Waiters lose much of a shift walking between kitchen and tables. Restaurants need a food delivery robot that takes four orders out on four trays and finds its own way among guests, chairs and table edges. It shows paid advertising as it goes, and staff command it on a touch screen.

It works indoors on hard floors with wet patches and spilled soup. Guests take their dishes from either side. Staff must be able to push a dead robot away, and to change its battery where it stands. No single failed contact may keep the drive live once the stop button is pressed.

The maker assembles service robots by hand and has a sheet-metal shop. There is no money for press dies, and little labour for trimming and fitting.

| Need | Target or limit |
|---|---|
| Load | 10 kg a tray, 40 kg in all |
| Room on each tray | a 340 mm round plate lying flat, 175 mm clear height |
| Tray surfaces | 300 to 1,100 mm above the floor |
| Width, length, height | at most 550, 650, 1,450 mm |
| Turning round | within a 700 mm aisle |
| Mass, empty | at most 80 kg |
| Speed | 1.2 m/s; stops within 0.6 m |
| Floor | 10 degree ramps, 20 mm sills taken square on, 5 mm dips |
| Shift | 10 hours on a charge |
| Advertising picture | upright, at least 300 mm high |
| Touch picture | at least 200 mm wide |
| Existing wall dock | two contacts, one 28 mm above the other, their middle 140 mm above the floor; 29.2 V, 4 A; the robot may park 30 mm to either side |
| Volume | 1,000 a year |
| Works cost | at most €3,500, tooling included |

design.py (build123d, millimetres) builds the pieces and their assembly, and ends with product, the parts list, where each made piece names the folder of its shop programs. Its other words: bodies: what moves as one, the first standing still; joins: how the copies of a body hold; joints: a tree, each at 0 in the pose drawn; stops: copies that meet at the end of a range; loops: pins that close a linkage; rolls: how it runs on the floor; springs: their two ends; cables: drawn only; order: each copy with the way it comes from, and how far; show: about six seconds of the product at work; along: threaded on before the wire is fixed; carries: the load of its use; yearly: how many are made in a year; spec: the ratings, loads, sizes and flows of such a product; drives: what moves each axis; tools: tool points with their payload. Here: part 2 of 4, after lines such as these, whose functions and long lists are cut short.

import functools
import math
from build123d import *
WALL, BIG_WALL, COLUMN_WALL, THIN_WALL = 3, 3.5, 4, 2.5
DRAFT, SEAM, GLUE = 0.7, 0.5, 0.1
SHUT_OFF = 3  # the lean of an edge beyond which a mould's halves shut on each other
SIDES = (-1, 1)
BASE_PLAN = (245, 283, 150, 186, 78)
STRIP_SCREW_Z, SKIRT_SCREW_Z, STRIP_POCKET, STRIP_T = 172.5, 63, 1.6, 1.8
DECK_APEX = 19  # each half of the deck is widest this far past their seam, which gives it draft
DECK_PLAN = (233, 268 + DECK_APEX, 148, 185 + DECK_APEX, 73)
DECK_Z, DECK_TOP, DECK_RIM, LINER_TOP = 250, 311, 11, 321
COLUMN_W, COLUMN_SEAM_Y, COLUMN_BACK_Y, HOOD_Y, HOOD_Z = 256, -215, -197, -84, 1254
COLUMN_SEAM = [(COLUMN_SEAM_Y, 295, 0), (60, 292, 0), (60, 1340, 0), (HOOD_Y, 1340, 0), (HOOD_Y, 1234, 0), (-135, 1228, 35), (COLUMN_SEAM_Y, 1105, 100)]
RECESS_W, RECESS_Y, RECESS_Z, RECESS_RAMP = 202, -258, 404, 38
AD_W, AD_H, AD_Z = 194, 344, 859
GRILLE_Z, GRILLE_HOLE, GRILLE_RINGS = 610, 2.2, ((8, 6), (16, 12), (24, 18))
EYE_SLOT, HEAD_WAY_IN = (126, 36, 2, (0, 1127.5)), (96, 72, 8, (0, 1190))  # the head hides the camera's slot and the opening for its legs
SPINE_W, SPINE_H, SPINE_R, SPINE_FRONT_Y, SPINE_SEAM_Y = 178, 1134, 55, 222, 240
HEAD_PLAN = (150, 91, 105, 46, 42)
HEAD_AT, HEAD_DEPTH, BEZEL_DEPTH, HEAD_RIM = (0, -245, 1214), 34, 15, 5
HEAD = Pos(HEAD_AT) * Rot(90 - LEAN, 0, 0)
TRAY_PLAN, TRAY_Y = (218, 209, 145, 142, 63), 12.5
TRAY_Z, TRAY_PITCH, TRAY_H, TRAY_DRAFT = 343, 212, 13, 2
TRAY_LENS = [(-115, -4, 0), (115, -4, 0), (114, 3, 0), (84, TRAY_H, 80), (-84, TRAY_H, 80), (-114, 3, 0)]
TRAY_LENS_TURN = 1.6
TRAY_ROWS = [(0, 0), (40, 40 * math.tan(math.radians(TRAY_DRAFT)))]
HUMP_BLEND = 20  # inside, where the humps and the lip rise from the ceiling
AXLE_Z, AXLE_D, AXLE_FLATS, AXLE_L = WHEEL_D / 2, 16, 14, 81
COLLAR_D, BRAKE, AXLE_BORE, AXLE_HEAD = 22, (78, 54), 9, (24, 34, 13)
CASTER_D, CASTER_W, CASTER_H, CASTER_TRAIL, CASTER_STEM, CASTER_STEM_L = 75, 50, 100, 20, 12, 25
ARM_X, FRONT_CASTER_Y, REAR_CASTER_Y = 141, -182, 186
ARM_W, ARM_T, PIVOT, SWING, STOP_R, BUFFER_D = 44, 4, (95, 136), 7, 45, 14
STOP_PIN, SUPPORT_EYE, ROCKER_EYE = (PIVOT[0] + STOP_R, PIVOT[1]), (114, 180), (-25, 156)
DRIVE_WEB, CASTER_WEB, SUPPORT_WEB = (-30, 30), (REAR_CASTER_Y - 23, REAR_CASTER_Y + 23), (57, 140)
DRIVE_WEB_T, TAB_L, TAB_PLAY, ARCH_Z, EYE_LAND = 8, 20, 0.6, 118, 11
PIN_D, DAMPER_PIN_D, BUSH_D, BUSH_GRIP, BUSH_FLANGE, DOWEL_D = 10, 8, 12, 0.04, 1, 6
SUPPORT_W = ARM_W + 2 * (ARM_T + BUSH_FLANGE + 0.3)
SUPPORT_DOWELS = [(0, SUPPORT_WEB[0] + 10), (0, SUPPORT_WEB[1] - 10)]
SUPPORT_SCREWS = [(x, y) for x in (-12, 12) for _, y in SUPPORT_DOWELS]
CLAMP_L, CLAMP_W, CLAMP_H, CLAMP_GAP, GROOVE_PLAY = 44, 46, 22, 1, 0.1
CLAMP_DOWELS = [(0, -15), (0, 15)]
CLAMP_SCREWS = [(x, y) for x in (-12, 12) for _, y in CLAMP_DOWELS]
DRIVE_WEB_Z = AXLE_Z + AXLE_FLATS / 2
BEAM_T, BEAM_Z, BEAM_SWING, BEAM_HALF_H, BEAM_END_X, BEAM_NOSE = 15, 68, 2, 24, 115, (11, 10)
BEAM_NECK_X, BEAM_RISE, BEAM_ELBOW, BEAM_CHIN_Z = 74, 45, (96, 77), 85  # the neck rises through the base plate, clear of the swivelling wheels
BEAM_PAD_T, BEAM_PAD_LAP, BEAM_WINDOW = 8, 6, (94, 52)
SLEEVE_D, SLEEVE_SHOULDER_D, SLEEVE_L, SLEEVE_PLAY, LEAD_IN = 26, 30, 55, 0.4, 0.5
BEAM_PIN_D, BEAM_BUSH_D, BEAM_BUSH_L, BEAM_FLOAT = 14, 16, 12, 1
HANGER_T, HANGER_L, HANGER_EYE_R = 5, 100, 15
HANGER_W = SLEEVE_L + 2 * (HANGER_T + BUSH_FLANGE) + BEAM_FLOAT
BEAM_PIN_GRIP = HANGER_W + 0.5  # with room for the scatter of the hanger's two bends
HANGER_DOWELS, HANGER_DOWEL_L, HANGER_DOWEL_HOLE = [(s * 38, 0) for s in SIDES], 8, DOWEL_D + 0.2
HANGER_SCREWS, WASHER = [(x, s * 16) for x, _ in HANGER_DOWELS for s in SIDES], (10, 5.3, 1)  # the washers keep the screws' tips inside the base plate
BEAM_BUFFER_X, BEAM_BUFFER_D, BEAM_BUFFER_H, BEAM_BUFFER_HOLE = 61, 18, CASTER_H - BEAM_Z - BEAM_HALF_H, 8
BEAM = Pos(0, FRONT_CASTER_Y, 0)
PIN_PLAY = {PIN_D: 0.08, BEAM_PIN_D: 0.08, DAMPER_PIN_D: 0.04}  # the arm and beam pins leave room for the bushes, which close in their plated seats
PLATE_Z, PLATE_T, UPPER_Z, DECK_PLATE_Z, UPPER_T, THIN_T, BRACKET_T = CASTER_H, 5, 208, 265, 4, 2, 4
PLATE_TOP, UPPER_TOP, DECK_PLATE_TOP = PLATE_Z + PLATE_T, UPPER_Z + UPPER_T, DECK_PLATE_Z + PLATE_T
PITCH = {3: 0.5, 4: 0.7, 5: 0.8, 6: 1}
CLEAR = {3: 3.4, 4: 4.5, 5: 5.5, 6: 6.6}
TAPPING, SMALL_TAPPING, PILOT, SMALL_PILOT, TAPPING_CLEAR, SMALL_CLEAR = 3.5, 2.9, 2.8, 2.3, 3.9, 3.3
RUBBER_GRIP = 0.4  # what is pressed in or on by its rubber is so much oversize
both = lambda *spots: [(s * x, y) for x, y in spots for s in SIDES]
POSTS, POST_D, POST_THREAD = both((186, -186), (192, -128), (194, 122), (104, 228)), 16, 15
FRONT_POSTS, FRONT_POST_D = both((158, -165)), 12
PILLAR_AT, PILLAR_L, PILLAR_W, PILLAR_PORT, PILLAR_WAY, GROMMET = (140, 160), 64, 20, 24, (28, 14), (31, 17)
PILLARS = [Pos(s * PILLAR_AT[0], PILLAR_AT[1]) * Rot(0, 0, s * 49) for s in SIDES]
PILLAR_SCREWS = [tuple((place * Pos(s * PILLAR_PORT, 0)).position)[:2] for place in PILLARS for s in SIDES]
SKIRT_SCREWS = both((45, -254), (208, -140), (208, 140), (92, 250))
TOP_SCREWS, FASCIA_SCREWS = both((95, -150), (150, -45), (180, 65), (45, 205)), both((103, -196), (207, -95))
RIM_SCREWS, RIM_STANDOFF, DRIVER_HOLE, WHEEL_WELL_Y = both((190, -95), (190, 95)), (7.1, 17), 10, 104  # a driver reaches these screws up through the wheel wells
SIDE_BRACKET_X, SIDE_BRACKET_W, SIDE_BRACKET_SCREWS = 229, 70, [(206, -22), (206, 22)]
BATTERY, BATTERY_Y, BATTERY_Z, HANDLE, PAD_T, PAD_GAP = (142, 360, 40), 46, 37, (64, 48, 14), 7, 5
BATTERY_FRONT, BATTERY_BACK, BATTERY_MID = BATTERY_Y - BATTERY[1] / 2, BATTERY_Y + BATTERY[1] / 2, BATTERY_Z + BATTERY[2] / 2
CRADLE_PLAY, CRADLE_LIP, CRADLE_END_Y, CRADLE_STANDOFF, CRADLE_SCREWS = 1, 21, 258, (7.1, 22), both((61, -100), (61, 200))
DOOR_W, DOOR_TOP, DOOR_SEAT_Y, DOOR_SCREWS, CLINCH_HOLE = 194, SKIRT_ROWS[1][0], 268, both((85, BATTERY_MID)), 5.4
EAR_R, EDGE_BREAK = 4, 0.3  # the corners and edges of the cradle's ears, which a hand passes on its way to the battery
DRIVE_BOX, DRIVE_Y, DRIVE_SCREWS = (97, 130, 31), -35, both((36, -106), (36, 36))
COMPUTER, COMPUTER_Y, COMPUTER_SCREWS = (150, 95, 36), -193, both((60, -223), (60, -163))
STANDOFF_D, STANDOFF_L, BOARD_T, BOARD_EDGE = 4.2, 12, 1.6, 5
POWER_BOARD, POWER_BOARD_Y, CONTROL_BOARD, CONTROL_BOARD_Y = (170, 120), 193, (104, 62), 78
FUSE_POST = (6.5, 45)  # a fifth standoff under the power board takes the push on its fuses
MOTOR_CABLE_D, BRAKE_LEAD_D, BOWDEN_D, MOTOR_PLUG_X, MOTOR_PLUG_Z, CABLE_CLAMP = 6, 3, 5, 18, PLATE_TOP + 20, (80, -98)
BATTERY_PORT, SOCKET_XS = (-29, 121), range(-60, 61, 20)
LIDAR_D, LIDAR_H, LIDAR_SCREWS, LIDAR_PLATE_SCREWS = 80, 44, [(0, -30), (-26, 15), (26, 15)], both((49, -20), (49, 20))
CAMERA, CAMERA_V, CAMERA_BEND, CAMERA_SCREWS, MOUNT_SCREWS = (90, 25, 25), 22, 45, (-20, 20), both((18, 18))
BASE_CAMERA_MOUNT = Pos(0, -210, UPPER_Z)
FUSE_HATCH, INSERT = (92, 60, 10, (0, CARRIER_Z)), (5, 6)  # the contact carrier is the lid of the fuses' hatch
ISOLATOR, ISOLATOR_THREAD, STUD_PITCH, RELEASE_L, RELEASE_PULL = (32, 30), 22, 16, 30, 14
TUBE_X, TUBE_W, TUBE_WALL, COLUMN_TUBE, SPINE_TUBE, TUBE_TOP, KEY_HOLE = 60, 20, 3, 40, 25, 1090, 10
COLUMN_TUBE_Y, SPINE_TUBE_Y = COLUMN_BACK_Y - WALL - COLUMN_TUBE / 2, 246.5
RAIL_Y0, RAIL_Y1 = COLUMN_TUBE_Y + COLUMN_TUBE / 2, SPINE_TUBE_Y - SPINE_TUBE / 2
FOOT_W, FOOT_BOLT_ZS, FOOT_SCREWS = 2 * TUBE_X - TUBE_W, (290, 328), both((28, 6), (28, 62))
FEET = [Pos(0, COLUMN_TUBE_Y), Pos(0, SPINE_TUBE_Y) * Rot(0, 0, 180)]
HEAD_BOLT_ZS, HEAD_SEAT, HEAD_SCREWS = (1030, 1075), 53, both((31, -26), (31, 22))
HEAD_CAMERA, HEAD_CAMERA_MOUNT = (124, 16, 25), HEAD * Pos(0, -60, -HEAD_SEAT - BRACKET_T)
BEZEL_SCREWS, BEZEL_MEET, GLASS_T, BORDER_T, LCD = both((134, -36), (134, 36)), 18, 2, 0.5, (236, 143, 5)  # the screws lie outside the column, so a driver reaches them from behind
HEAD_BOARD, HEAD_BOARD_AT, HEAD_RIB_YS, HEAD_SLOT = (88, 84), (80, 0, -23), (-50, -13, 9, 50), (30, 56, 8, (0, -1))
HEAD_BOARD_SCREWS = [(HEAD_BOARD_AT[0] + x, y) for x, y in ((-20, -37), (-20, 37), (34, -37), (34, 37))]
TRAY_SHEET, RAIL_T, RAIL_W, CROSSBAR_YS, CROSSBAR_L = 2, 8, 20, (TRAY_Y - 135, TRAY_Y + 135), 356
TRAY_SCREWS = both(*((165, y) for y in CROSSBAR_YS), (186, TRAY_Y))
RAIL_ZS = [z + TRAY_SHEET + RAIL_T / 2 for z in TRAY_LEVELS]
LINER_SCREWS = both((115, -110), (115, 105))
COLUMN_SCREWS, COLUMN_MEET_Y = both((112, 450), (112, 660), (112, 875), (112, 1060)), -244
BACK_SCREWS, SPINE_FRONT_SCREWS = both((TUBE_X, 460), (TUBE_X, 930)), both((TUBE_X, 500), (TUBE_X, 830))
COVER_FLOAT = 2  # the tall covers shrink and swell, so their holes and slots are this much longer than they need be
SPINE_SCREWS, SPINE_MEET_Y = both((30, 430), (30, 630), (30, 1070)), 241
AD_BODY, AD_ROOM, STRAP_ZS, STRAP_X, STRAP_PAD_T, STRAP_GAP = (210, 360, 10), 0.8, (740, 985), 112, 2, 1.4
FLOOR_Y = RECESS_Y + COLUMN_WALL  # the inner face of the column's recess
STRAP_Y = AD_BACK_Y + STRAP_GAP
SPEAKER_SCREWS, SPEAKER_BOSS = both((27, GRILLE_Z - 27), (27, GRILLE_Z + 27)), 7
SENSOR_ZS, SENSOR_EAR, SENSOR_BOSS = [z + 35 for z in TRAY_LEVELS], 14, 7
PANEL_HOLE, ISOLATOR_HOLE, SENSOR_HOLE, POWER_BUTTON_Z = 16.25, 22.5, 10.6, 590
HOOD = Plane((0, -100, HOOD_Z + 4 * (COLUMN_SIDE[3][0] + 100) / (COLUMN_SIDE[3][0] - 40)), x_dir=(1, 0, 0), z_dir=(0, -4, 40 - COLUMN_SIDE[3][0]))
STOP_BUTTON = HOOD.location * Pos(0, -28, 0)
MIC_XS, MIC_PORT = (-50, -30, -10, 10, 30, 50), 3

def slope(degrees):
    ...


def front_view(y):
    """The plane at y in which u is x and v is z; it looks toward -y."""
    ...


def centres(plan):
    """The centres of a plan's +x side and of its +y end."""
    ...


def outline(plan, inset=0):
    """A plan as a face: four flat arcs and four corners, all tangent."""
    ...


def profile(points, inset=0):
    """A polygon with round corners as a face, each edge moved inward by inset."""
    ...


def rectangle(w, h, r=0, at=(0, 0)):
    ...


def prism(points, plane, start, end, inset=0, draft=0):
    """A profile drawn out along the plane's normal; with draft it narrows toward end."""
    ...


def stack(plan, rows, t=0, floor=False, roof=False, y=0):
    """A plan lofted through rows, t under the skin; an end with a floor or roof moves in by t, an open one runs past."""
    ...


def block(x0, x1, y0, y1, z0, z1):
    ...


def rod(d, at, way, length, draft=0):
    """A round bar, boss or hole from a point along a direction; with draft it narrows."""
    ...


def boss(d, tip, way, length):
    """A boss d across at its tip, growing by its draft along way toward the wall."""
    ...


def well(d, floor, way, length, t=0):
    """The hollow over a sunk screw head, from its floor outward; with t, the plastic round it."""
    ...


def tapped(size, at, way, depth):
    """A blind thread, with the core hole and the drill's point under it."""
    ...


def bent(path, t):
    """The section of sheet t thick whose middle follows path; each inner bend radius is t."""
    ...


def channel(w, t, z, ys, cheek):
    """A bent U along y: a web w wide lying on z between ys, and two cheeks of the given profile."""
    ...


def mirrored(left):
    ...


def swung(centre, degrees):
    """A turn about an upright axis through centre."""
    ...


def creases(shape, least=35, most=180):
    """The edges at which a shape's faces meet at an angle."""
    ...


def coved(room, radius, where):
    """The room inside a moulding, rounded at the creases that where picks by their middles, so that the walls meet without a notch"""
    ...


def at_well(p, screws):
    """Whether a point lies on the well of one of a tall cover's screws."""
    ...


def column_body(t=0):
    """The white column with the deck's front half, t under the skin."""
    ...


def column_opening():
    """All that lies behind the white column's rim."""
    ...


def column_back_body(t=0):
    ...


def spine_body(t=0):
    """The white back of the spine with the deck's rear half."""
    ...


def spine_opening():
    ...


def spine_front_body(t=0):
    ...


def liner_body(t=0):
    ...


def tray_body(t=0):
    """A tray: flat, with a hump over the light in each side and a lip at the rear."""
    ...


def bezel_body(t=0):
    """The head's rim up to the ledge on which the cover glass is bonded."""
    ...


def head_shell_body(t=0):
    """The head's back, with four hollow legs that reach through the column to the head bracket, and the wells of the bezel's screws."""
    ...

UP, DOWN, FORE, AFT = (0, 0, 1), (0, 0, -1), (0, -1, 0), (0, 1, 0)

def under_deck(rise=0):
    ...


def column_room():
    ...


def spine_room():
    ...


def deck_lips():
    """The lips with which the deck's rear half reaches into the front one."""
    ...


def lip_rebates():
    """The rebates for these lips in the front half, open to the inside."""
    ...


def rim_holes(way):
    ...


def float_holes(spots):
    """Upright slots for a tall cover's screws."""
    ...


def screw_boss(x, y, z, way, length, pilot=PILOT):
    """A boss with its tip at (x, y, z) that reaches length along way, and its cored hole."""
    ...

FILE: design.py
@functools.cache
def column_front_moulding():
    """The white column with its recess, speaker holes and hood, flowing into the front half of the deck."""
    wall_y = RECESS_Y - 2
    bosses = [screw_boss(x, COLUMN_MEET_Y, z, FORE, COLUMN_MEET_Y - wall_y) for x, z in COLUMN_SCREWS]
    bosses += [screw_boss(s * STRAP_X, STRAP_Y, z, FORE, STRAP_Y - wall_y) for s in SIDES for z in STRAP_ZS]
    bosses += [screw_boss(x, FLOOR_Y + SPEAKER_BOSS, z, FORE, SPEAKER_BOSS + 1.8, SMALL_PILOT) for x, z in SPEAKER_SCREWS]
    with BuildPart() as part:
        add(column_body())
        add([column_room(), column_opening(), under_deck(), *lip_rebates()], mode=Mode.SUBTRACT)
        add([b for b, _ in bosses])
        add([hole for _, hole in bosses], mode=Mode.SUBTRACT)
        with BuildSketch(front_view(RECESS_Y - 1)):
            with Locations((0, AD_Z)):
                RectangleRounded(AD_W + 2 * AD_ROOM, AD_H + 2 * AD_ROOM, 1)
            with Locations((0, GRILLE_Z)):
                Circle(GRILLE_HOLE / 2)
                for radius, count in GRILLE_RINGS:
                    with PolarLocations(radius, count):
                        Circle(GRILLE_HOLE / 2)
        extrude(amount=-COLUMN_WALL - 2, mode=Mode.SUBTRACT)
        add([prism(rectangle(*opening), Plane.XZ, 170, 262, -92 * slope(1), 1) for opening in (EYE_SLOT, HEAD_WAY_IN)], mode=Mode.SUBTRACT)
    return part.part


@functools.cache
def make_column_front():
    with BuildPart() as part:
        add(column_front_moulding())
        add([*rim_holes(-1), STOP_BUTTON * rod(PANEL_HOLE, (0, 0, 1), DOWN, 6)], mode=Mode.SUBTRACT)  # the stop button stands on the hood, behind the head
        add([rod(MIC_PORT, HOOD.from_local_coords((x, 0, 1)), -HOOD.z_dir, 6) for x in MIC_XS], mode=Mode.SUBTRACT)  # microphone ports
    return part.part


def behind_column_seam():
    """What the dark cover keeps of its body: all behind the white rim, and its wells."""
    wells = [rod(20, (x, COLUMN_MEET_Y - 1, z), AFT, 40) for x, z in COLUMN_SCREWS]
    return (prism(COLUMN_SEAM, Plane.YZ, -300, 300, SEAM) + wells) & above_liner(-1)


def above_liner(way):
    """All above the liner; the foot of a dark cover is cut with draft, and its tips are cut off."""
    y = COLUMN_SEAM_Y if way < 0 else SPINE_SEAM_Y
    reach = (COLUMN_W if way < 0 else SPINE_W) / 2 + 42
    return prism([(-reach, LINER_TOP + 0.2, 0), (reach, LINER_TOP + 0.2, 0), (reach, 1400, 0), (-reach, 1400, 0)], front_view(y), -way * 30, way * 160, -30 * slope(SHUT_OFF), SHUT_OFF)


def rail_slots(y, wide=0):
    """The slots through which the tray rails reach the uprights; wide leaves room for a light cable."""
    return [prism(rectangle(RAIL_W + 1 + wide, RAIL_T + 1 + COVER_FLOAT, 1, (s * (TUBE_X + wide / 2), z)), front_view(y), -8, 8) for s in SIDES for z in RAIL_ZS]


@functools.cache
def column_back_moulding():
    inner_y = COLUMN_BACK_Y - WALL
    bosses = [screw_boss(s * SENSOR_EAR, inner_y - SENSOR_BOSS, z, AFT, SENSOR_BOSS + 1.5, SMALL_PILOT) for s in SIDES for z in SENSOR_ZS]
    with BuildPart() as part:
        add(column_back_body())
        add(coved(column_back_body(WALL), WALL / 2, lambda p: at_well(p, COLUMN_SCREWS) and p.Y > COLUMN_SEAM_Y), mode=Mode.SUBTRACT)
        add(behind_column_seam(), mode=Mode.INTERSECT)
        add([b for b, _ in bosses])
        add([hole for _, hole in bosses] + rail_slots(COLUMN_BACK_Y), mode=Mode.SUBTRACT)
        with BuildSketch(front_view(COLUMN_BACK_Y + 1)):
            with Locations(*BACK_SCREWS[:2]):
                Circle(TAPPING_CLEAR / 2)
            add(float_holes(COLUMN_SCREWS + BACK_SCREWS[2:]))
            with Locations(*[(0, z) for z in SENSOR_ZS if z != SENSOR_ZS[2]]):  # the third is drilled where the sprue was
                Circle(SENSOR_HOLE / 2)
        extrude(amount=55, mode=Mode.SUBTRACT)
    return part.part


@functools.cache
def make_column_back():
    with BuildPart() as part:
        add(column_back_moulding())
        add(rod(SENSOR_HOLE, (0, COLUMN_BACK_Y, SENSOR_ZS[2]), FORE, WALL), mode=Mode.SUBTRACT)
    return part.part


@functools.cache
def spine_back_moulding():
    """The white back of the spine, flowing into the rear half of the deck."""
    with BuildPart() as part:
        add(spine_body())
        add([spine_room(), spine_opening(), under_deck()], mode=Mode.SUBTRACT)
        add(deck_lips())
        with BuildSketch(front_view(SPINE_SEAM_Y)):
            add(float_holes(SPINE_SCREWS))
        extrude(amount=-40, mode=Mode.SUBTRACT)
    return part.part


@functools.cache
def make_spine_back():
    with BuildPart() as part:
        add(spine_back_moulding())
        add([*rim_holes(1), rod(PANEL_HOLE, (0, SPINE_SEAM_Y, POWER_BUTTON_Z), AFT, 40)], mode=Mode.SUBTRACT)  # the power button's hole is drilled where the sprue was
    return part.part


def before_spine_seam():
    return block(-300, 300, 100, SPINE_SEAM_Y - SEAM, 0, 1400) & above_liner(1)


@functools.cache
def make_spine_front():
    inner_y = SPINE_FRONT_Y + WALL
    bosses = [screw_boss(x, SPINE_MEET_Y, z, FORE, SPINE_MEET_Y - inner_y + 1.5) for x, z in SPINE_SCREWS]
    bosses += [screw_boss(x, RAIL_Y1, z, FORE, RAIL_Y1 - inner_y + 1.5) for x, z in SPINE_FRONT_SCREWS]
    with BuildPart() as part:
        add(spine_front_body())
        add(spine_front_body(WALL), mode=Mode.SUBTRACT)
        add(before_spine_seam(), mode=Mode.INTERSECT)
        add([b for b, _ in bosses])
        add([hole for _, hole in bosses] + rail_slots(SPINE_FRONT_Y, 10), mode=Mode.SUBTRACT)
    return part.part


def liner_notches():
    """Room for the uprights and their feet."""
    ends = ((COLUMN_BACK_Y - WALL + 1 - 30), (SPINE_FRONT_Y + WALL + 30))
    return [prism(rectangle(2 * TUBE_X + TUBE_W + 12, 60, 4, (0, y)), Plane.XY, DECK_TOP - 10, LINER_TOP + 3, -0.9, SHUT_OFF) for y in ends]


@functools.cache
def make_deck_liner():
    """The dark floor under the lowest tray; it stands on four hollow legs."""
    with BuildPart() as part:
        add(liner_body())
        add([well(10, (x, y, DECK_PLATE_TOP + WALL), UP, LINER_TOP - DECK_PLATE_TOP - WALL - 6, WALL) for x, y in LINER_SCREWS])
        add([coved(liner_body(WALL), WALL / 2, lambda p: p.Z > DECK_TOP - 6), *liner_notches()], mode=Mode.SUBTRACT)
        add([well(10, (x, y, DECK_PLATE_TOP + WALL), UP, 50) for x, y in LINER_SCREWS], mode=Mode.SUBTRACT)
        add([rod(CLEAR[4], (x, y, DECK_PLATE_TOP), UP, 5) for x, y in LINER_SCREWS], mode=Mode.SUBTRACT)
    return part.part


# ---------------------------------------------------------------- trays
TRAY_SIDE = centres(TRAY_PLAN)[0]
LENSES = [Pos(0, TRAY_Y) * Rot(0, 0, 90 - 90 * s) * swung(TRAY_SIDE, s * TRAY_LENS_TURN) for s in SIDES]


def tray_notches():
    """Open below: the windows of the lenses, and the ways for the rails and the light cables."""
    notch = lambda x0, x1: [(x0 - 0.5, -4, 0), (x1 + 0.5, -4, 0), (x1, TRAY_H - WALL, 0), (x0, TRAY_H - WALL, 0)]
    x0, x1 = TUBE_X - RAIL_W / 2 - 0.5, TUBE_X + RAIL_W / 2 + 0.5
    rails = [prism(notch(*sorted((s * x0, s * (x1 + wide)))), front_view(y), -14, 14) for s in SIDES for y, wide in ((TRAY_Y - TRAY_PLAN[1], 0), (TRAY_Y + TRAY_PLAN[1] + 4, 10))]
    return rails + [place * prism(TRAY_LENS, Plane.YZ, TRAY_PLAN[0] - 14, TRAY_PLAN[0] + 10) for place in LENSES]


def on_tray_rim(p):
    return not stack(TRAY_PLAN, TRAY_ROWS, WALL + 1, y=TRAY_Y).is_inside(p)


def tray_room():
    """The room under a tray's top, rounded along its rim and along the crests of the humps and the lip."""
    room = tray_body(WALL)
    crests = room - coved(room, WALL / 2, lambda p: p.Z > TRAY_H - WALL + 0.05 and not on_tray_rim(p))
    blended = room.fillet(HUMP_BLEND, creases(room, 8, 20))
    return coved(blended, WALL / 2, lambda p: p.Z > 0 and on_tray_rim(p)) - crests


@functools.cache
def make_tray_top():
    ceiling = TRAY_H - WALL
    with BuildPart() as part:
        add(coved(tray_body(), WALL / 2, lambda p: abs(p.Z - TRAY_H) < 0.01 and not on_tray_rim(p)))
        add([tray_room(), *tray_notches()], mode=Mode.SUBTRACT)
        for x, y in both(*((134, TRAY_Y + v) for v in (-170, -85, -30, 30, 85))):  # ribs
            add(prism(rectangle(110, 1.8, 0, (x, y)), Plane.XY, ceiling + 1, TRAY_SHEET, 0, 1))
        add([boss(6.6, (x, y, TRAY_SHEET), UP, RAIL_T + 1) for x, y in TRAY_SCREWS])
        add([rod(SMALL_PILOT, (x, y, TRAY_SHEET), UP, RAIL_T + 0.5) for x, y in TRAY_SCREWS], mode=Mode.SUBTRACT)
    return part.part


@functools.cache
def make_tray_lens():
    """Drawn in the middle of a tray's side; its outer face lies flush with the tray's."""
    with BuildPart() as part:
        add(stack(TRAY_PLAN, TRAY_ROWS))
        add(stack(TRAY_PLAN, [(-1, WALL + 0.2), (20, WALL - 0.1)]), mode=Mode.SUBTRACT)
        add(prism(TRAY_LENS, Plane.YZ, TRAY_PLAN[0] - 20, TRAY_PLAN[0] + 5, GLUE), mode=Mode.INTERSECT)
    return part.part


@functools.cache
def make_tray_underside():
    with BuildPart() as part:
        with BuildSketch():
            add(Pos(0, TRAY_Y) * outline(TRAY_PLAN, WALL + 0.6))
            with Locations(*TRAY_SCREWS):
                Circle(SMALL_CLEAR / 2, mode=Mode.SUBTRACT)
        extrude(amount=TRAY_SHEET)
    return part.part


@functools.cache
def make_tray_frame():
    """Two rails and two crossbars in one plate; the rails' ends are screwed to the uprights"""
    with BuildPart() as part:
        with BuildSketch() as plan:
            with Locations(*both((TUBE_X, (RAIL_Y0 + RAIL_Y1) / 2))):
                Rectangle(RAIL_W, RAIL_Y1 - RAIL_Y0)
            with Locations(*[(0, y) for y in CROSSBAR_YS]):
                SlotOverall(CROSSBAR_L, RAIL_W + 4)
            fillet([v for v in plan.vertices() if abs(v.X) < TUBE_X + RAIL_W and RAIL_Y0 + 1 < v.Y < RAIL_Y1 - 1], 5)
            with Locations(*TRAY_SCREWS[:4]):
                Circle(4, mode=Mode.SUBTRACT)
        extrude(amount=RAIL_T)
        add([tapped(5, (s * TUBE_X, y, RAIL_T / 2), way, 15) for s in SIDES for y, way in ((RAIL_Y0, AFT), (RAIL_Y1, FORE))], mode=Mode.SUBTRACT)
    return part.part


# ---------------------------------------------------------------- head: x across, y up the screen, the glass's face at z = 0
@functools.cache
def make_head_bezel():
    bosses = [screw_boss(x, y, -BEZEL_MEET, UP, BEZEL_MEET - GLASS_T - THIN_WALL + 0.8) for x, y in BEZEL_SCREWS]
    with BuildPart() as part:
        add(stack(HEAD_PLAN, [(-BEZEL_DEPTH, 0), (-GLASS_T - GLUE, 0.4), (0, 1.3)]))
        add(stack(HEAD_PLAN, [(-GLASS_T - GLUE, HEAD_RIM), (1, HEAD_RIM - 0.1)]), mode=Mode.SUBTRACT)
        add(coved(bezel_body(THIN_WALL), THIN_WALL / 2, lambda p: p.Z > -BEZEL_DEPTH), mode=Mode.SUBTRACT)
        add([b for b, _ in bosses])
        add([hole for _, hole in bosses], mode=Mode.SUBTRACT)
        with BuildSketch():
            RectangleRounded(LCD[0] + 3, LCD[1] + 3, 2)
        extrude(amount=-BEZEL_DEPTH, mode=Mode.SUBTRACT)
    return part.part


@functools.cache
def make_head_shell():
    floor = THIN_WALL - HEAD_DEPTH
    ribs = [prism(rectangle(2 * HEAD_PLAN[0], 1.6, 0, (0, y)), Plane.XY, floor - 0.5, floor + 5, 0, 1) & head_shell_body(THIN_WALL - 0.5) for y in HEAD_RIB_YS]
    bosses = [screw_boss(x, y, HEAD_BOARD_AT[2], DOWN, HEAD_BOARD_AT[2] - floor + 1.8, SMALL_PILOT) for x, y in HEAD_BOARD_SCREWS]
    with BuildPart() as part:
        add(coved(head_shell_body(), THIN_WALL / 2, lambda p: any((p - Vector(x, y, -HEAD_DEPTH)).length < 10 for x, y in HEAD_SCREWS)))
        add(coved(head_shell_body(THIN_WALL), THIN_WALL / 2, lambda p: floor - 1 < p.Z < -BEZEL_MEET - 1), mode=Mode.SUBTRACT)
        add([b for b, _ in bosses] + ribs)
        add([hole for _, hole in bosses] + [rod(TAPPING_CLEAR, (x, y, -BEZEL_MEET), DOWN, THIN_WALL) for x, y in BEZEL_SCREWS], mode=Mode.SUBTRACT)
        add(prism(rectangle(*HEAD_SLOT), Plane.XY, floor + 6, -HEAD_DEPTH - 1, -0.2, 1), mode=Mode.SUBTRACT)
        with BuildSketch(Plane.XY.offset(floor + 1)):
            with Locations(*HEAD_SCREWS):
                Circle(CLEAR[4] / 2)
        extrude(amount=-HEAD_SEAT, mode=Mode.SUBTRACT)
    return part.part


# ---------------------------------------------------------------- chassis
def corners_of(size):
    """A board's four screws."""
    return both(*((size[0] / 2 - BOARD_EDGE, s * (size[1] / 2 - BOARD_EDGE)) for s in SIDES))


POWER_HOLES, CONTROL_HOLES = [*corners_of(POWER_BOARD), FUSE_POST], corners_of(CONTROL_BOARD)
BOARD_SCREWS = [(x, POWER_BOARD_Y + y) for x, y in POWER_HOLES] + [(x, CONTROL_BOARD_Y + y) for x, y in CONTROL_HOLES]


def holes(*groups):
    """Faces for the holes of a plate: (diameter, places) for each group."""
    return [Pos(x, y) * Face(Wire.make_circle(d / 2)) for d, spots in groups for x, y in spots]


def placed(place, spots):
    return [tuple((place * Pos(x, y)).position)[:2] for x, y in spots]

@functools.cache
def make_base_plate():
    """The datum of the chassis, cut away for the wheels and both ends of each rocker and of the front beam."""
    x0, x1, y0, y1 = ARM_X - CLAMP_W / 2 - AXLE_HEAD[2] - 7, ARM_X + ARM_W / 2 + 7, DRIVE_WEB[0] - 14, SUPPORT_WEB[0] - 7
    wheel_well = [(x1, -WHEEL_WELL_Y, 6), (260, -WHEEL_WELL_Y, 0), (260, WHEEL_WELL_Y, 0), (x1, WHEEL_WELL_Y, 6), (x1, y1, 6), (x0, y1, 6), (x0, y0, 6), (x1, y0, 6)]
    on_arms = lambda spots: [(s * ARM_X + u, v) for s in SIDES for u, v in spots]
    with BuildPart() as part:
        with BuildSketch(Plane.XY.offset(PLATE_Z)):
            add(outline(BASE_PLAN, 16))
            with Locations(BATTERY_PORT):
                SlotOverall(*GROMMET, mode=Mode.SUBTRACT)
            add([profile([(s * x, y, r) for x, y, r in wheel_well[::s]]) for s in SIDES], mode=Mode.SUBTRACT)
            with Locations(*both((ARM_X, REAR_CASTER_Y))):
                RectangleRounded(ARM_W + 8, CASTER_WEB[1] - CASTER_WEB[0] + 24, 4, mode=Mode.SUBTRACT)
            with Locations(*both((BEAM_NECK_X + BEAM_WINDOW[0] / 2, FRONT_CASTER_Y))):  # a driver reaches the fascia's front screws through these, beside the beam
                SlotOverall(*BEAM_WINDOW, mode=Mode.SUBTRACT)
            add(holes((BEAM_BUFFER_HOLE, both((BEAM_BUFFER_X, FRONT_CASTER_Y))), (CLEAR[6], POSTS), (STANDOFF_D, BOARD_SCREWS), (CLEAR[4], COMPUTER_SCREWS + CRADLE_SCREWS),
                      (DOWEL_D, on_arms(SUPPORT_DOWELS) + placed(BEAM, HANGER_DOWELS)), (5, on_arms(SUPPORT_SCREWS) + placed(BEAM, HANGER_SCREWS)), (4, SKIRT_SCREWS + DRIVE_SCREWS)), mode=Mode.SUBTRACT)
        extrude(amount=PLATE_T)
    return part.part


@functools.cache
def make_upper_plate():
    """Ties the posts together, roofs the boards, and carries the lidar, the base camera, the top covers and the deck's posts."""
    with BuildPart() as part:
        with BuildSketch(Plane.XY.offset(UPPER_Z)):
            add(outline(BASE_PLAN, 24))
            with Locations((0, BASE_CAMERA_MOUNT.position.Y + 2)):
                Rectangle(500, 100, align=(Align.CENTER, Align.MAX), mode=Mode.SUBTRACT)
            with Locations(*PILLARS):
                SlotOverall(*GROMMET, mode=Mode.SUBTRACT)
            add(holes((LIDAR_D + 2, [(0, 0)]), (DRIVER_HOLE, RIM_SCREWS), (CLEAR[6], POSTS + FRONT_POSTS + PILLAR_SCREWS), (CLEAR[4], both(*SIDE_BRACKET_SCREWS) + FASCIA_SCREWS),
                      (4, TOP_SCREWS + LIDAR_PLATE_SCREWS + placed(BASE_CAMERA_MOUNT, MOUNT_SCREWS))), mode=Mode.SUBTRACT)
        extrude(amount=UPPER_T)
    return part.part


@functools.cache
def make_lidar_plate():
    """Closes the lidar's hole in the upper plate from below."""
    with BuildPart() as part:
        with BuildSketch():
            RectangleRounded(112, LIDAR_D + 10, 6)
            add(holes((24, [(0, 0)]), (CLEAR[4], LIDAR_SCREWS + LIDAR_PLATE_SCREWS)), mode=Mode.SUBTRACT)
        extrude(amount=THIN_T)
    return part.part


@functools.cache
def make_deck_plate():
    """Roofs the lidar slot and carries the column, the spine and the deck's white rim."""
    w, l, cx, cy, r = DECK_PLAN
    with BuildPart() as part:
        with BuildSketch(Plane.XY.offset(DECK_PLATE_Z)):
            add(outline((w, l - DECK_APEX, cx, cy - DECK_APEX, r), 9))
            with Locations(*PILLARS):
                SlotOverall(*GROMMET, mode=Mode.SUBTRACT)
            add(holes((CLEAR[6], FRONT_POSTS + PILLAR_SCREWS), (RIM_STANDOFF[0], RIM_SCREWS), (4, LINER_SCREWS), (5, [p for foot in FEET for p in placed(foot, FOOT_SCREWS)])), mode=Mode.SUBTRACT)
        extrude(amount=PLATE_T)
    return part.part


def post(d, length):
    with BuildPart() as part:
        Cylinder(d / 2, length, align=(Align.CENTER, Align.CENTER, Align.MIN))
        chamfer(part.edges().filter_by(GeomType.CIRCLE), 0.5)
        add([tapped(6, (0, 0, 0), UP, POST_THREAD), tapped(6, (0, 0, length), DOWN, POST_THREAD)], mode=Mode.SUBTRACT)
    return part.part


@functools.cache
def make_chassis_post():
    return post(POST_D, UPPER_Z - PLATE_TOP)


@functools.cache
def make_front_post():
    """Thin, so that it hides little from the lidar."""
    return post(FRONT_POST_D, DECK_PLATE_Z - UPPER_TOP)


def pillar_section():
    with BuildSketch() as section:
        SlotOverall(PILLAR_L, PILLAR_W)
        SlotOverall(*PILLAR_WAY, mode=Mode.SUBTRACT)
        with Locations((-PILLAR_PORT, 0), (PILLAR_PORT, 0)):
            Circle((6 - PITCH[6]) / 2, mode=Mode.SUBTRACT)
    return section.face()


@functools.cache
def make_rear_pillar():
    """Stands edge-on to the lidar; the upper harness climbs through it."""
    length = DECK_PLATE_Z - UPPER_TOP
    with BuildPart() as part:
        extrude(pillar_section(), length, dir=UP)
        add([rod(6, (s * PILLAR_PORT, 0, z), way, POST_THREAD) for s in SIDES for z, way in ((0, UP), (length, DOWN))], mode=Mode.SUBTRACT)
    return part.part


CRADLE_TOP = PLATE_Z - CRADLE_STANDOFF[1]  # the underside of its lips


@functools.cache
def bent_cradle():
    """A channel that hangs on four standoffs. Its lips hold the battery down, its front end is turned up as the stop, and two ears take the door's screws."""
    half = THIN_T / 2
    x, low, high, stop = BATTERY[0] / 2 + CRADLE_PLAY + half, BATTERY_Z - half, CRADLE_TOP + half, BATTERY_FRONT - PAD_GAP - half
    with BuildPart() as part:
        add(prism(bent([(CRADLE_LIP - x, high), (-x, high), (-x, low), (x, low), (x, high), (x - CRADLE_LIP, high)], THIN_T), Plane.XZ, -CRADLE_END_Y, -BATTERY_FRONT))
        add(prism(bent([(BATTERY_FRONT, low), (stop, low), (stop, CRADLE_TOP - 4)], THIN_T), Plane.YZ, CRADLE_LIP - x, x - CRADLE_LIP))
        for s, (u, z) in zip(SIDES, DOOR_SCREWS):
            add(prism(bent([(s * x, CRADLE_END_Y), (s * x, DOOR_SEAT_Y - half), (u + s * 9, DOOR_SEAT_Y - half)], THIN_T), Plane.XY, z - 12, z + 12))
        tips = part.edges().filter_by(Axis.Y).group_by(Axis.X)
        fillet(tips[0] + tips[-1], EAR_R)
        add([rod(CLINCH_HOLE, (u, DOOR_SEAT_Y, z), FORE, THIN_T) for u, z in DOOR_SCREWS], mode=Mode.SUBTRACT)
        add([rod(CRADLE_STANDOFF[0], (u, y, CRADLE_TOP), UP, THIN_T) for u, y in CRADLE_SCREWS], mode=Mode.SUBTRACT)
    return part.part


@functools.cache
def make_battery_cradle():
    """The cut edges of its mouth and ears, where a hand reaches in for the battery, are broken."""
    with BuildPart() as part:
        add(bent_cradle())
        chamfer([edge for edge in creases(part.part) if (edge @ 0.5).Y > CRADLE_END_Y - 1 and not edge.is_closed], EDGE_BREAK)
    return part.part


def pad(w, h, t):
    """Self-adhesive foam, at its free thickness; it is squeezed by 30 percent."""
    with BuildPart() as part:
        with BuildSketch():
            RectangleRounded(w, h, 5)
        extrude(amount=t)
    return part.part


@functools.cache
def make_battery_pad():
    return pad(96, 26, PAD_T)


@functools.cache
def make_side_bracket():
    """Hangs from the upper plate outside a drive wheel, and takes the two screws in the base's side."""
    x, z = SIDE_BRACKET_X - BRACKET_T / 2, UPPER_Z - BRACKET_T / 2
    with BuildPart() as part:
        add(prism(bent([(196, z), (x, z), (x, SKIRT_SCREW_Z - 9)], BRACKET_T), Plane.XZ, -SIDE_BRACKET_W / 2, SIDE_BRACKET_W / 2))
        add([rod(4, (x, y, UPPER_Z), DOWN, BRACKET_T) for x, y in SIDE_BRACKET_SCREWS], mode=Mode.SUBTRACT)
        add([rod(4, (SIDE_BRACKET_X, 0, z), (-1, 0, 0), BRACKET_T) for z in (STRIP_SCREW_Z, SKIRT_SCREW_Z)], mode=Mode.SUBTRACT)
    return part.part


CAMERA_SEAT, HEAD_CAMERA_SEAT = Rot(CAMERA_BEND, 0, 0) * Pos(0, -CAMERA_V, 0), Pos(0, -5, 14) * Rot(90, 0, 0)


@functools.cache
def make_camera_bracket():
    """Holds the base's depth camera square to its window; it watches for table tops and chair seats."""
    a, drop = math.radians(CAMERA_BEND), THIN_T / 2
    knee = (drop * math.tan(a / 2), -drop)
    with BuildPart() as part:
        add(prism(bent([(28, -drop), knee, (knee[0] - 34 * math.cos(a), knee[1] - 34 * math.sin(a))], THIN_T), Plane.YZ, -28, 28))
        add([rod(CLEAR[4], (x, y, 0), DOWN, THIN_T) for x, y in MOUNT_SCREWS], mode=Mode.SUBTRACT)
        add([CAMERA_SEAT * rod(d, (x, 0, 0), DOWN, THIN_T) for d, x in ((12, 0), *((CLEAR[3], x) for x in CAMERA_SCREWS))], mode=Mode.SUBTRACT)
    return part.part


@functools.cache
def make_head_camera_bracket():
    """Holds the head's depth camera square to the head, 57 degrees down: it sees the floor from the skirt to 2 m ahead."""
    _, back, centre = HEAD_CAMERA_SEAT.position
    y, z = back + THIN_T / 2, -THIN_T / 2
    with BuildPart() as part:
        add(prism(bent([(25, z), (y, z), (y, centre + 7)], THIN_T), Plane.YZ, -28, 28))
        add([rod(CLEAR[4], (x, y, 0), DOWN, THIN_T) for x, y in MOUNT_SCREWS], mode=Mode.SUBTRACT)
        add([HEAD_CAMERA_SEAT * rod(CLEAR[3], (x, 0, 0), DOWN, THIN_T) for x in CAMERA_SCREWS], mode=Mode.SUBTRACT)
    return part.part


# ---------------------------------------------------------------- suspension: each piece is drawn about x = 0
def cross_hole(d, y, z):
    return rod(d, (-60, y, z), (1, 0, 0), 120)


def stop_slot():
    """The curved slot whose ends meet the rubber buffer at both ends of the rocker's swing."""
    arc = SWING - math.degrees(0.5 / STOP_R)
    with BuildSketch(Plane.YZ) as slot:
        SlotArc(Edge.make_circle(STOP_R, Plane((*PIVOT, 0)), 360 - arc, arc), BUFFER_D + 1)
    return Solid.extrude(Pos(-60, 0, 0) * slot.sketch.face(), (120, 0, 0))


def web(w, ys, z, t, *bores):
    """A floor that is welded under two cheeks, with a notch in each side edge for a cheek's tab."""
    with BuildPart() as part:
        with BuildSketch(Plane.XY.offset(z)):
            with Locations((0, sum(ys) / 2)):
                Rectangle(w, ys[1] - ys[0])
                with Locations(*both((w / 2, 0))):
                    Rectangle(2 * ARM_T + TAB_PLAY, TAB_L + TAB_PLAY, mode=Mode.SUBTRACT)
            add(holes(*bores), mode=Mode.SUBTRACT)
        extrude(amount=t)
    return part.part


def on_web(ys, z, t):
    """The edge with which a cheek stands on a web, t thick, that lies on z."""
    y0, y1, top = (sum(ys) - TAB_L) / 2, (sum(ys) + TAB_L) / 2, z + t
    return [(ys[0], top, 0), (y0, top, 0), (y0, z + TAB_PLAY, 0), (y1, z + TAB_PLAY, 0), (y1, top, 0), (ys[1], top, 0)]


@functools.cache
def make_support_web():
    """Two dowels in the base plate set the wheel's toe."""
    return web(SUPPORT_W, SUPPORT_WEB, PLATE_TOP, PLATE_T, (CLEAR[5], SUPPORT_SCREWS), (DOWEL_D, SUPPORT_DOWELS))


@functools.cache
def make_support_cheek():
    (stop_y, stop_z), (eye_y, eye_z) = STOP_PIN, SUPPORT_EYE
    upper = [(stop_y + 13, stop_z - 6, 12), (stop_y + 13, stop_z + 8, 12), (eye_y + 8, eye_z + EYE_LAND, 10), (eye_y - 9, eye_z + EYE_LAND, 10), (SUPPORT_WEB[0], ARCH_Z + 6, 20)]
    with BuildPart() as part:
        extrude(Plane.YZ * profile(on_web(SUPPORT_WEB, PLATE_TOP, PLATE_T) + upper), ARM_T / 2, both=True)
        add([cross_hole(PIN_D, *at) for at in (PIVOT, STOP_PIN, SUPPORT_EYE)], mode=Mode.SUBTRACT)
    return part.part


@functools.cache
def make_drive_web():
    return web(ARM_W, DRIVE_WEB, DRIVE_WEB_Z, DRIVE_WEB_T, (5, CLAMP_SCREWS), (DOWEL_D, CLAMP_DOWELS))


@functools.cache
def make_caster_web():
    return web(ARM_W, CASTER_WEB, CASTER_H, PLATE_T, (CASTER_STEM + 0.5, [(0, REAR_CASTER_Y)]))


@functools.cache
def make_drive_cheek():
    """One side of a rocker: it arches over the support from the hub motor's axle to the rear caster."""
    top = ROCKER_EYE[1] + EYE_LAND
    arch = [(DRIVE_WEB[1] + 16, ARCH_Z, 10), (CASTER_WEB[0] - 7, ARCH_Z, 8)]
    upper = [(CASTER_WEB[1], ARCH_Z + 6, 10), (STOP_PIN[0] + 10, top - 5, 25), (ROCKER_EYE[0] - EYE_LAND, top, 10)]
    with BuildPart() as part:
        extrude(Plane.YZ * profile(on_web(DRIVE_WEB, DRIVE_WEB_Z, DRIVE_WEB_T) + arch + on_web(CASTER_WEB, CASTER_H, PLATE_T) + upper), ARM_T / 2, both=True)
        add([cross_hole(BUSH_D, *PIVOT), cross_hole(DAMPER_PIN_D, *ROCKER_EYE), stop_slot(), prism(rectangle(40, 32, 12, (8, 132)), Plane.YZ, -ARM_T, ARM_T)], mode=Mode.SUBTRACT)
    return part.part


@functools.cache
def make_axle_clamp():
    """Draws the hub motor's axle, by its flats, against the rocker's web, to which it is dowelled; the axle's collar stops on its side. Its top is z = 0."""
    with BuildPart() as part:
        Box(CLAMP_W, CLAMP_L, CLAMP_H, align=(Align.CENTER, Align.CENTER, Align.MAX))
        Box(CLAMP_W, AXLE_D + GROOVE_PLAY, AXLE_FLATS - CLAMP_GAP, align=(Align.CENTER, Align.CENTER, Align.MAX), mode=Mode.SUBTRACT)
        add([rod(d, (x, y, 0), DOWN, CLAMP_H) for d, spots in ((CLEAR[5], CLAMP_SCREWS), (DOWEL_D, CLAMP_DOWELS)) for x, y in spots], mode=Mode.SUBTRACT)
    return part.part


@functools.cache
def make_front_beam():
    """Drawn about y = 0. Its back falls to each side by the swing, so that it meets the buffers flat; each nose lies on a caster's pad."""
    ridge, belly, seat = BEAM_Z + BEAM_HALF_H / math.cos(math.radians(BEAM_SWING)), BEAM_Z - BEAM_HALF_H, CASTER_H + BEAM_PAD_T
    tip, top, neck = BEAM_END_X + BEAM_NOSE[0], seat + BEAM_NOSE[1], (BEAM_NECK_X, ridge - BEAM_NECK_X * slope(BEAM_SWING))
    risen = lambda start, z: (start[0] + (z - start[1]) / slope(BEAM_RISE), z)
    half = [(*risen(BEAM_ELBOW, belly), 20), (*BEAM_ELBOW, 20), (BEAM_END_X, BEAM_CHIN_Z, 3), (BEAM_END_X, seat, 0), (tip, seat, 0), (tip, top, 4), (*risen(neck, top), 12), (*neck, 8)]
    with BuildPart() as part:
        extrude(Plane.XZ * profile([*half, (0, ridge, 0), *((-x, z, r) for x, z, r in half[::-1])]), BEAM_T / 2, both=True)
        add(rod(SLEEVE_D + SLEEVE_PLAY, (0, -BEAM_T / 2, BEAM_Z), AFT, BEAM_T), mode=Mode.SUBTRACT)
    return part.part


@functools.cache
def make_beam_pad():
    """A front caster's seat, drawn about its stem; the notch straddles the beam's end."""
    r, end = ARM_W / 2, BEAM_END_X - ARM_X
    with BuildPart() as part:
        with BuildSketch(Plane.XY.offset(CASTER_H)):
            add(profile([(end - BEAM_PAD_LAP, -r, 4), (r, -r, r), (r, r, r), (end - BEAM_PAD_LAP, r, 4)]))
            with Locations((end - BEAM_PAD_LAP, 0)):
                Rectangle(2 * BEAM_PAD_LAP + TAB_PLAY, BEAM_T + TAB_PLAY, mode=Mode.SUBTRACT)
            Circle((CASTER_STEM + 0.5) / 2, mode=Mode.SUBTRACT)
        extrude(amount=BEAM_PAD_T)
    return part.part


SLEEVE_SHOULDER = (SLEEVE_L - BEAM_T) / 2


@functools.cache
def make_beam_sleeve():
    """Welded through the beam, against its shoulder; it holds the two bushes far enough apart to bear a knock on one caster."""
    with BuildPart() as part:
        add([rod(SLEEVE_SHOULDER_D, (0, 0, 0), UP, SLEEVE_SHOULDER), rod(SLEEVE_D, (0, 0, 0), UP, SLEEVE_L)])
        add(rod(BEAM_BUSH_D, (0, 0, 0), UP, SLEEVE_L), mode=Mode.SUBTRACT)
        rims = part.edges().filter_by(GeomType.CIRCLE).group_by(Axis.Z)
        chamfer(rims[0] + rims[-1], LEAD_IN)
    return part.part


@functools.cache
def make_beam_hanger():
    """A channel under the base plate that carries the beam's pin. Its web lies on z = 0, and the pin runs along x."""
    z, eye, half = 2 * HANGER_T, PLATE_Z - BEAM_Z, HANGER_L / 2
    side = [(half, z, 0), (half, eye, 8), (HANGER_EYE_R, eye + HANGER_EYE_R, HANGER_EYE_R)]
    with BuildPart() as part:
        add(channel(HANGER_W, HANGER_T, 0, (-half, half), side + [(-u, v, r) for u, v, r in side[::-1]]))
        add(cross_hole(BEAM_PIN_D, 0, eye), mode=Mode.SUBTRACT)
        add([rod(d, (v, u, 0), UP, HANGER_T) for d, spots in ((CLEAR[5], HANGER_SCREWS), (HANGER_DOWEL_HOLE, HANGER_DOWELS)) for u, v in spots], mode=Mode.SUBTRACT)
    return part.part


CLIPS = {PIN_D: (8, 16, 1), BEAM_PIN_D: (12, 23, 1.3), DAMPER_PIN_D: (6, 12, 0.7)}  # DIN 6799: groove, outside, thickness
PIN_HEAD, PIN_END, PIN_FLOAT = 3, 2.5, 0.4


def pin_profile(d, grip):
    """(radius, z) of a headed pin, from the head's end to the tip; the head bears at z = 0."""
    r, (groove, _, clip), z = (d - PIN_PLAY[d]) / 2, CLIPS[d], grip + PIN_FLOAT
    tip = z + clip + 0.1 + PIN_END
    return [(0, -PIN_HEAD), (d / 2 + 1.5, -PIN_HEAD), (d / 2 + 2, 0.5 - PIN_HEAD), (d / 2 + 2, 0), (r, 0), (r, z), (groove / 2, z), (groove / 2, z + clip + 0.1), (r, z + clip + 0.1), (r, tip - 0.8), (r - 0.8, tip), (0, tip)]


def turned(points):
    """A round piece about z, from its (radius, z) outline."""
    with BuildPart() as part:
        with BuildSketch(Plane.XZ):
            Polygon(*points, align=None)
        revolve(axis=Axis.Z)
    return part.part


@functools.cache
def make_arm_pin():
    return turned(pin_profile(PIN_D, SUPPORT_W))


@functools.cache
def make_damper_pin():
    return turned(pin_profile(DAMPER_PIN_D, ARM_W))


@functools.cache
def make_beam_pin():
    return turned(pin_profile(BEAM_PIN_D, BEAM_PIN_GRIP))


# ---------------------------------------------------------------- column and spine frames
def upright(depth, way, bolt_zs, cover_zs, cover_hole):
    """A left tube about its own axis; way points to the trays. Each screw bears inside one wall, and a key reaches it through the other."""
    with BuildPart() as part:
        with BuildSketch(Plane.XY.offset(DECK_PLATE_TOP)):
            Rectangle(TUBE_W, depth)
            Rectangle(TUBE_W - 2 * TUBE_WALL, depth - 2 * TUBE_WALL, mode=Mode.SUBTRACT)
        extrude(amount=TUBE_TOP - DECK_PLATE_TOP)
        add([rod(d, (0, 0, z), (s, 0, 0), TUBE_W) for s, d in zip(SIDES, (CLEAR[5], KEY_HOLE)) for z in bolt_zs], mode=Mode.SUBTRACT)
        add([rod(d, (0, 0, z), (0, way, 0), depth) for d, zs in ((CLEAR[5], RAIL_ZS), (cover_hole, cover_zs)) for z in zs], mode=Mode.SUBTRACT)
        add([rod(KEY_HOLE, (0, 0, z), (0, -way, 0), depth) for z in RAIL_ZS + cover_zs * (way < 0)], mode=Mode.SUBTRACT)
    return part.part


@functools.cache
def make_left_column_upright():
    return upright(COLUMN_TUBE, 1, FOOT_BOLT_ZS + HEAD_BOLT_ZS, [z for _, z in BACK_SCREWS[::2]], PILOT)


@functools.cache
def make_right_column_upright():
    return mirrored(make_left_column_upright())


@functools.cache
def make_left_spine_upright():
    return upright(SPINE_TUBE, -1, FOOT_BOLT_ZS, [z for _, z in SPINE_FRONT_SCREWS[::2]], CLEAR[4])


@functools.cache
def make_right_spine_upright():
    return mirrored(make_left_spine_upright())


@functools.cache
def make_frame_foot():
    """A gusset between two uprights, drawn about their axes, with its toe toward +y."""
    z, ys, top = DECK_PLATE_TOP + 2 * ARM_T, (-11, 76), FOOT_BOLT_ZS[1] + 11
    cheek = [(ys[0], z, 0), (ys[1], z, 0), (ys[1], z + 14, 4), (8, LINER_TOP - 9, 6), (8, top, 6), (ys[0], top, 6)]
    with BuildPart() as part:
        add(channel(FOOT_W, ARM_T, DECK_PLATE_TOP, ys, cheek))
        add([cross_hole(CLEAR[5], 0, z) for z in FOOT_BOLT_ZS], mode=Mode.SUBTRACT)
        add([rod(CLEAR[5], (x, y, DECK_PLATE_TOP), UP, ARM_T) for x, y in FOOT_SCREWS], mode=Mode.SUBTRACT)
    return part.part


HEAD_BRACKET = HEAD * Pos(0, 0, -HEAD_SEAT) * Rot(0, 180, 0)


@functools.cache
def make_head_bracket():
    """A web behind the head, which lies on z = 0, with two cheeks that reach down between the uprights."""
    local = lambda y, z: tuple((HEAD_BRACKET.inverse() * Pos(0, COLUMN_TUBE_Y + y, z)).position)[1:]
    ys, z, low = (-50, 36), 2 * BRACKET_T, HEAD_BOLT_ZS[0] - 12
    cheek = [(ys[0], z, 0), (ys[1], z, 0), (ys[1], z + 14, 4), (*local(17, TUBE_TOP + 25), 30), (*local(17, low), 6), (*local(-13, low), 6), (*local(-13, TUBE_TOP + 20), 10), (ys[0], z + 5, 0)]
    with BuildPart() as part:
        add(channel(FOOT_W, BRACKET_T, 0, ys, cheek))
        add([cross_hole(CLEAR[5], *local(0, z)) for z in HEAD_BOLT_ZS], mode=Mode.SUBTRACT)
        with BuildSketch():
            add(profile(rectangle(*HEAD_SLOT)))
            add(holes((4, HEAD_SCREWS + placed(HEAD_BRACKET.inverse() * HEAD_CAMERA_MOUNT, MOUNT_SCREWS))))
        extrude(amount=BRACKET_T, mode=Mode.SUBTRACT)
    return part.part


@functools.cache
def make_display_strap():
    with BuildPart() as part:
        with BuildSketch():
            RectangleRounded(2 * STRAP_X + 14, 20, 4)
            add(holes((TAPPING_CLEAR, both((STRAP_X, 0)))), mode=Mode.SUBTRACT)
        extrude(amount=THIN_T)
    return part.part


@functools.cache
def make_display_pad():
    return pad(AD_W, 16, STRAP_PAD_T)


def board(size, screws):
    with BuildPart() as part:
        with BuildSketch():
            RectangleRounded(*size, 2)
            add(holes((3.2, screws)), mode=Mode.SUBTRACT)
        extrude(amount=BOARD_T)
    return part.part


@functools.cache
def make_power_board():
    return board(POWER_BOARD, POWER_HOLES)


@functools.cache
def make_control_board():
    return board(CONTROL_BOARD, CONTROL_HOLES)


# ---------------------------------------------------------------- bought units, to their outer sizes
def hexagon(across_flats, z0, z1):
    r = across_flats / math.sqrt(3)
    return prism([(r * math.cos(k * math.pi / 3), r * math.sin(k * math.pi / 3), 0) for k in range(6)], Plane.XY, z0, z1)


HEADS = {"ISO4762": {3: (5.5, 3, 2.5), 4: (7, 4, 3), 5: (8.5, 5, 4), 6: (10, 6, 5)}, "ISO7380": {4: (7.6, 2.2, 2.5)},
         "ISO7045": {3: (5.6, 2.4, 0)}, "TAPPING": {2.9: (5.5, 2.4, 0), 3.5: (6.6, 2.9, 0)}}  # across, high, key


@functools.cache
def make_screw(kind, d, length):
    across, high, key = HEADS[kind][d]
    r, tip = across / 2, [(0, -length), (0.1 * d, -length), (d / 2, 0.8 * d - length)] if kind == "TAPPING" else [(0, -length), (0.38 * d, -length), (d / 2, 0.12 * d - length)]
    crown = [(r, 0.9 * high), (r - 0.1 * high, high)] if kind == "ISO4762" else [(r, 0.3 * high), (0.8 * r, 0.72 * high), (0.5 * r, high)]
    with BuildPart() as part:
        add(turned([*tip, (d / 2, 0), (r, 0), *crown, (0, high)]))
        cross = [block(-a, a, -b, b, 0.4 * high, high) for a, b in ((0.45 * r, 0.1 * d), (0.1 * d, 0.45 * r))]
        add(hexagon(key, 0.45 * high, high) if key else cross, mode=Mode.SUBTRACT)
    return part.part


def ring(outside, bore, z0, z1):
    return turned([(bore / 2, z0), (outside / 2, z0), (outside / 2, z1), (bore / 2, z1)])


LOCK_NUTS = {5: (8, 4.7, 6.2), 12: (18, 10.8, 14.4)}  # across flats, height of the hexagon, height
PANEL_NUTS = {16: (19, 3), ISOLATOR_THREAD: (27, 4)}  # across flats, height


@functools.cache
def make_lock_nut(d):
    across, low, high = LOCK_NUTS[d]
    with BuildPart() as part:
        add([hexagon(across, 0, low), turned([(0, low), (0.467 * across, low), (0.4 * across, high), (0, high)])])
        add(rod(d, (0, 0, 0), UP, high), mode=Mode.SUBTRACT)
    return part.part


@functools.cache
def make_panel_nut(d):
    across, high = PANEL_NUTS[d]
    with BuildPart() as part:
        add(hexagon(across, 0, high))
        add(rod(d, (0, 0, 0), UP, high), mode=Mode.SUBTRACT)
    return part.part


@functools.cache
def make_clip(pin_d):
    groove, outside, t = CLIPS[pin_d]
    with BuildPart() as part:
        add(ring(outside, groove, 0, t))
        add(block(0, outside, -0.46 * groove, 0.46 * groove, 0, t), mode=Mode.SUBTRACT)
    return part.part


def flanged_bush(pin_d, seat_d, deep):
    bore, r, flange = pin_d / 2 + 0.01, (seat_d + BUSH_GRIP) / 2, seat_d / 2 + 3
    return turned([(bore, -deep), (r - 0.4, -deep), (r, 0.4 - deep), (r, 0), (flange, 0), (flange, BUSH_FLANGE), (bore, BUSH_FLANGE)])


@functools.cache
def make_bush():
    return flanged_bush(PIN_D, BUSH_D, ARM_T)


@functools.cache
def make_beam_bush():
    return flanged_bush(BEAM_PIN_D, BEAM_BUSH_D, BEAM_BUSH_L - BUSH_FLANGE)


@functools.cache
def make_beam_buffer():
    """Its head stands on z = 0, and its stem is pushed into the base plate."""
    r, stem, deep = BEAM_BUFFER_D / 2, (BEAM_BUFFER_HOLE + RUBBER_GRIP) / 2, PLATE_T - 0.5
    return turned([(0, -deep), (stem - LEAD_IN, -deep), (stem, LEAD_IN - deep), (stem, 0), (r, 0), (r, BEAM_BUFFER_H - 1), (r - 1, BEAM_BUFFER_H), (0, BEAM_BUFFER_H)])


@functools.cache
def make_washer():
    return ring(*WASHER[:2], 0, WASHER[2])


@functools.cache
def make_stop_buffer():
    return ring(BUFFER_D, PIN_D - RUBBER_GRIP, -ARM_W / 2 - 1, ARM_W / 2 + 1)


@functools.cache
def make_standoff():
    return ring(STANDOFF_D, 3, 0, STANDOFF_L)


@functools.cache
def make_rim_standoff():
    return ring(RIM_STANDOFF[0], 4, 0, RIM_STANDOFF[1])


@functools.cache
def make_cradle_standoff():
    return ring(CRADLE_STANDOFF[0], 4, 0, CRADLE_STANDOFF[1])


@functools.cache
def make_insert():
    return ring(INSERT[0], 4, -INSERT[1], 0)


@functools.cache
def make_dowel(length):
    r, lead = DOWEL_D / 2, DOWEL_D / 10
    return turned([(0, 0), (r - lead, 0), (r, lead), (r, length - lead), (r - lead, length), (0, length)])


@functools.cache
def make_clinch_nut():
    return turned([(2, -0.9), (2.7, -0.9), (2.7, 0), (3.95, 0), (3.95, 2), (2, 2)])


@functools.cache
def make_ring_lug():
    with BuildPart() as part:
        add([ring(7, 3.2, 0, 0.8), block(3, 6, -1.8, 1.8, 0, 0.8), block(5.2, 6, -1.8, 1.8, 0, 6), block(5.2, 8.8, -1.8, 1.8, 5, 11)])
    return part.part


@functools.cache
def make_grommet():
    """Lines a plate's slot; its flange lies on z = 0, and is high enough to dam a spill."""
    with BuildPart() as part:
        for grow, depth in ((RUBBER_GRIP, -UPPER_T), (2, 5)):
            with BuildSketch():
                SlotOverall(GROMMET[0] + grow, GROMMET[1] + grow)
                SlotOverall(PILLAR_WAY[0] - 2, PILLAR_WAY[1] - 2, mode=Mode.SUBTRACT)
            extrude(amount=depth)
    return part.part


@functools.cache
def make_cable_clamp():
    """Grips a motor cable, so that the arm's swing doesn't work its plug."""
    high = MOTOR_PLUG_Z - PLATE_TOP
    with BuildPart() as part:
        add([case((16, 26, 2)), block(-4, 4, -3, 3, 0, high), rod(MOTOR_CABLE_D + 4, (0, -3, high), AFT, 6)])
        add(rod(MOTOR_CABLE_D + 0.2, (0, -3, high), AFT, 6), mode=Mode.SUBTRACT)
    return part.part


RIM_D, STATOR_D, HUB_BEARING = 132, 116, (17, 35, 10)
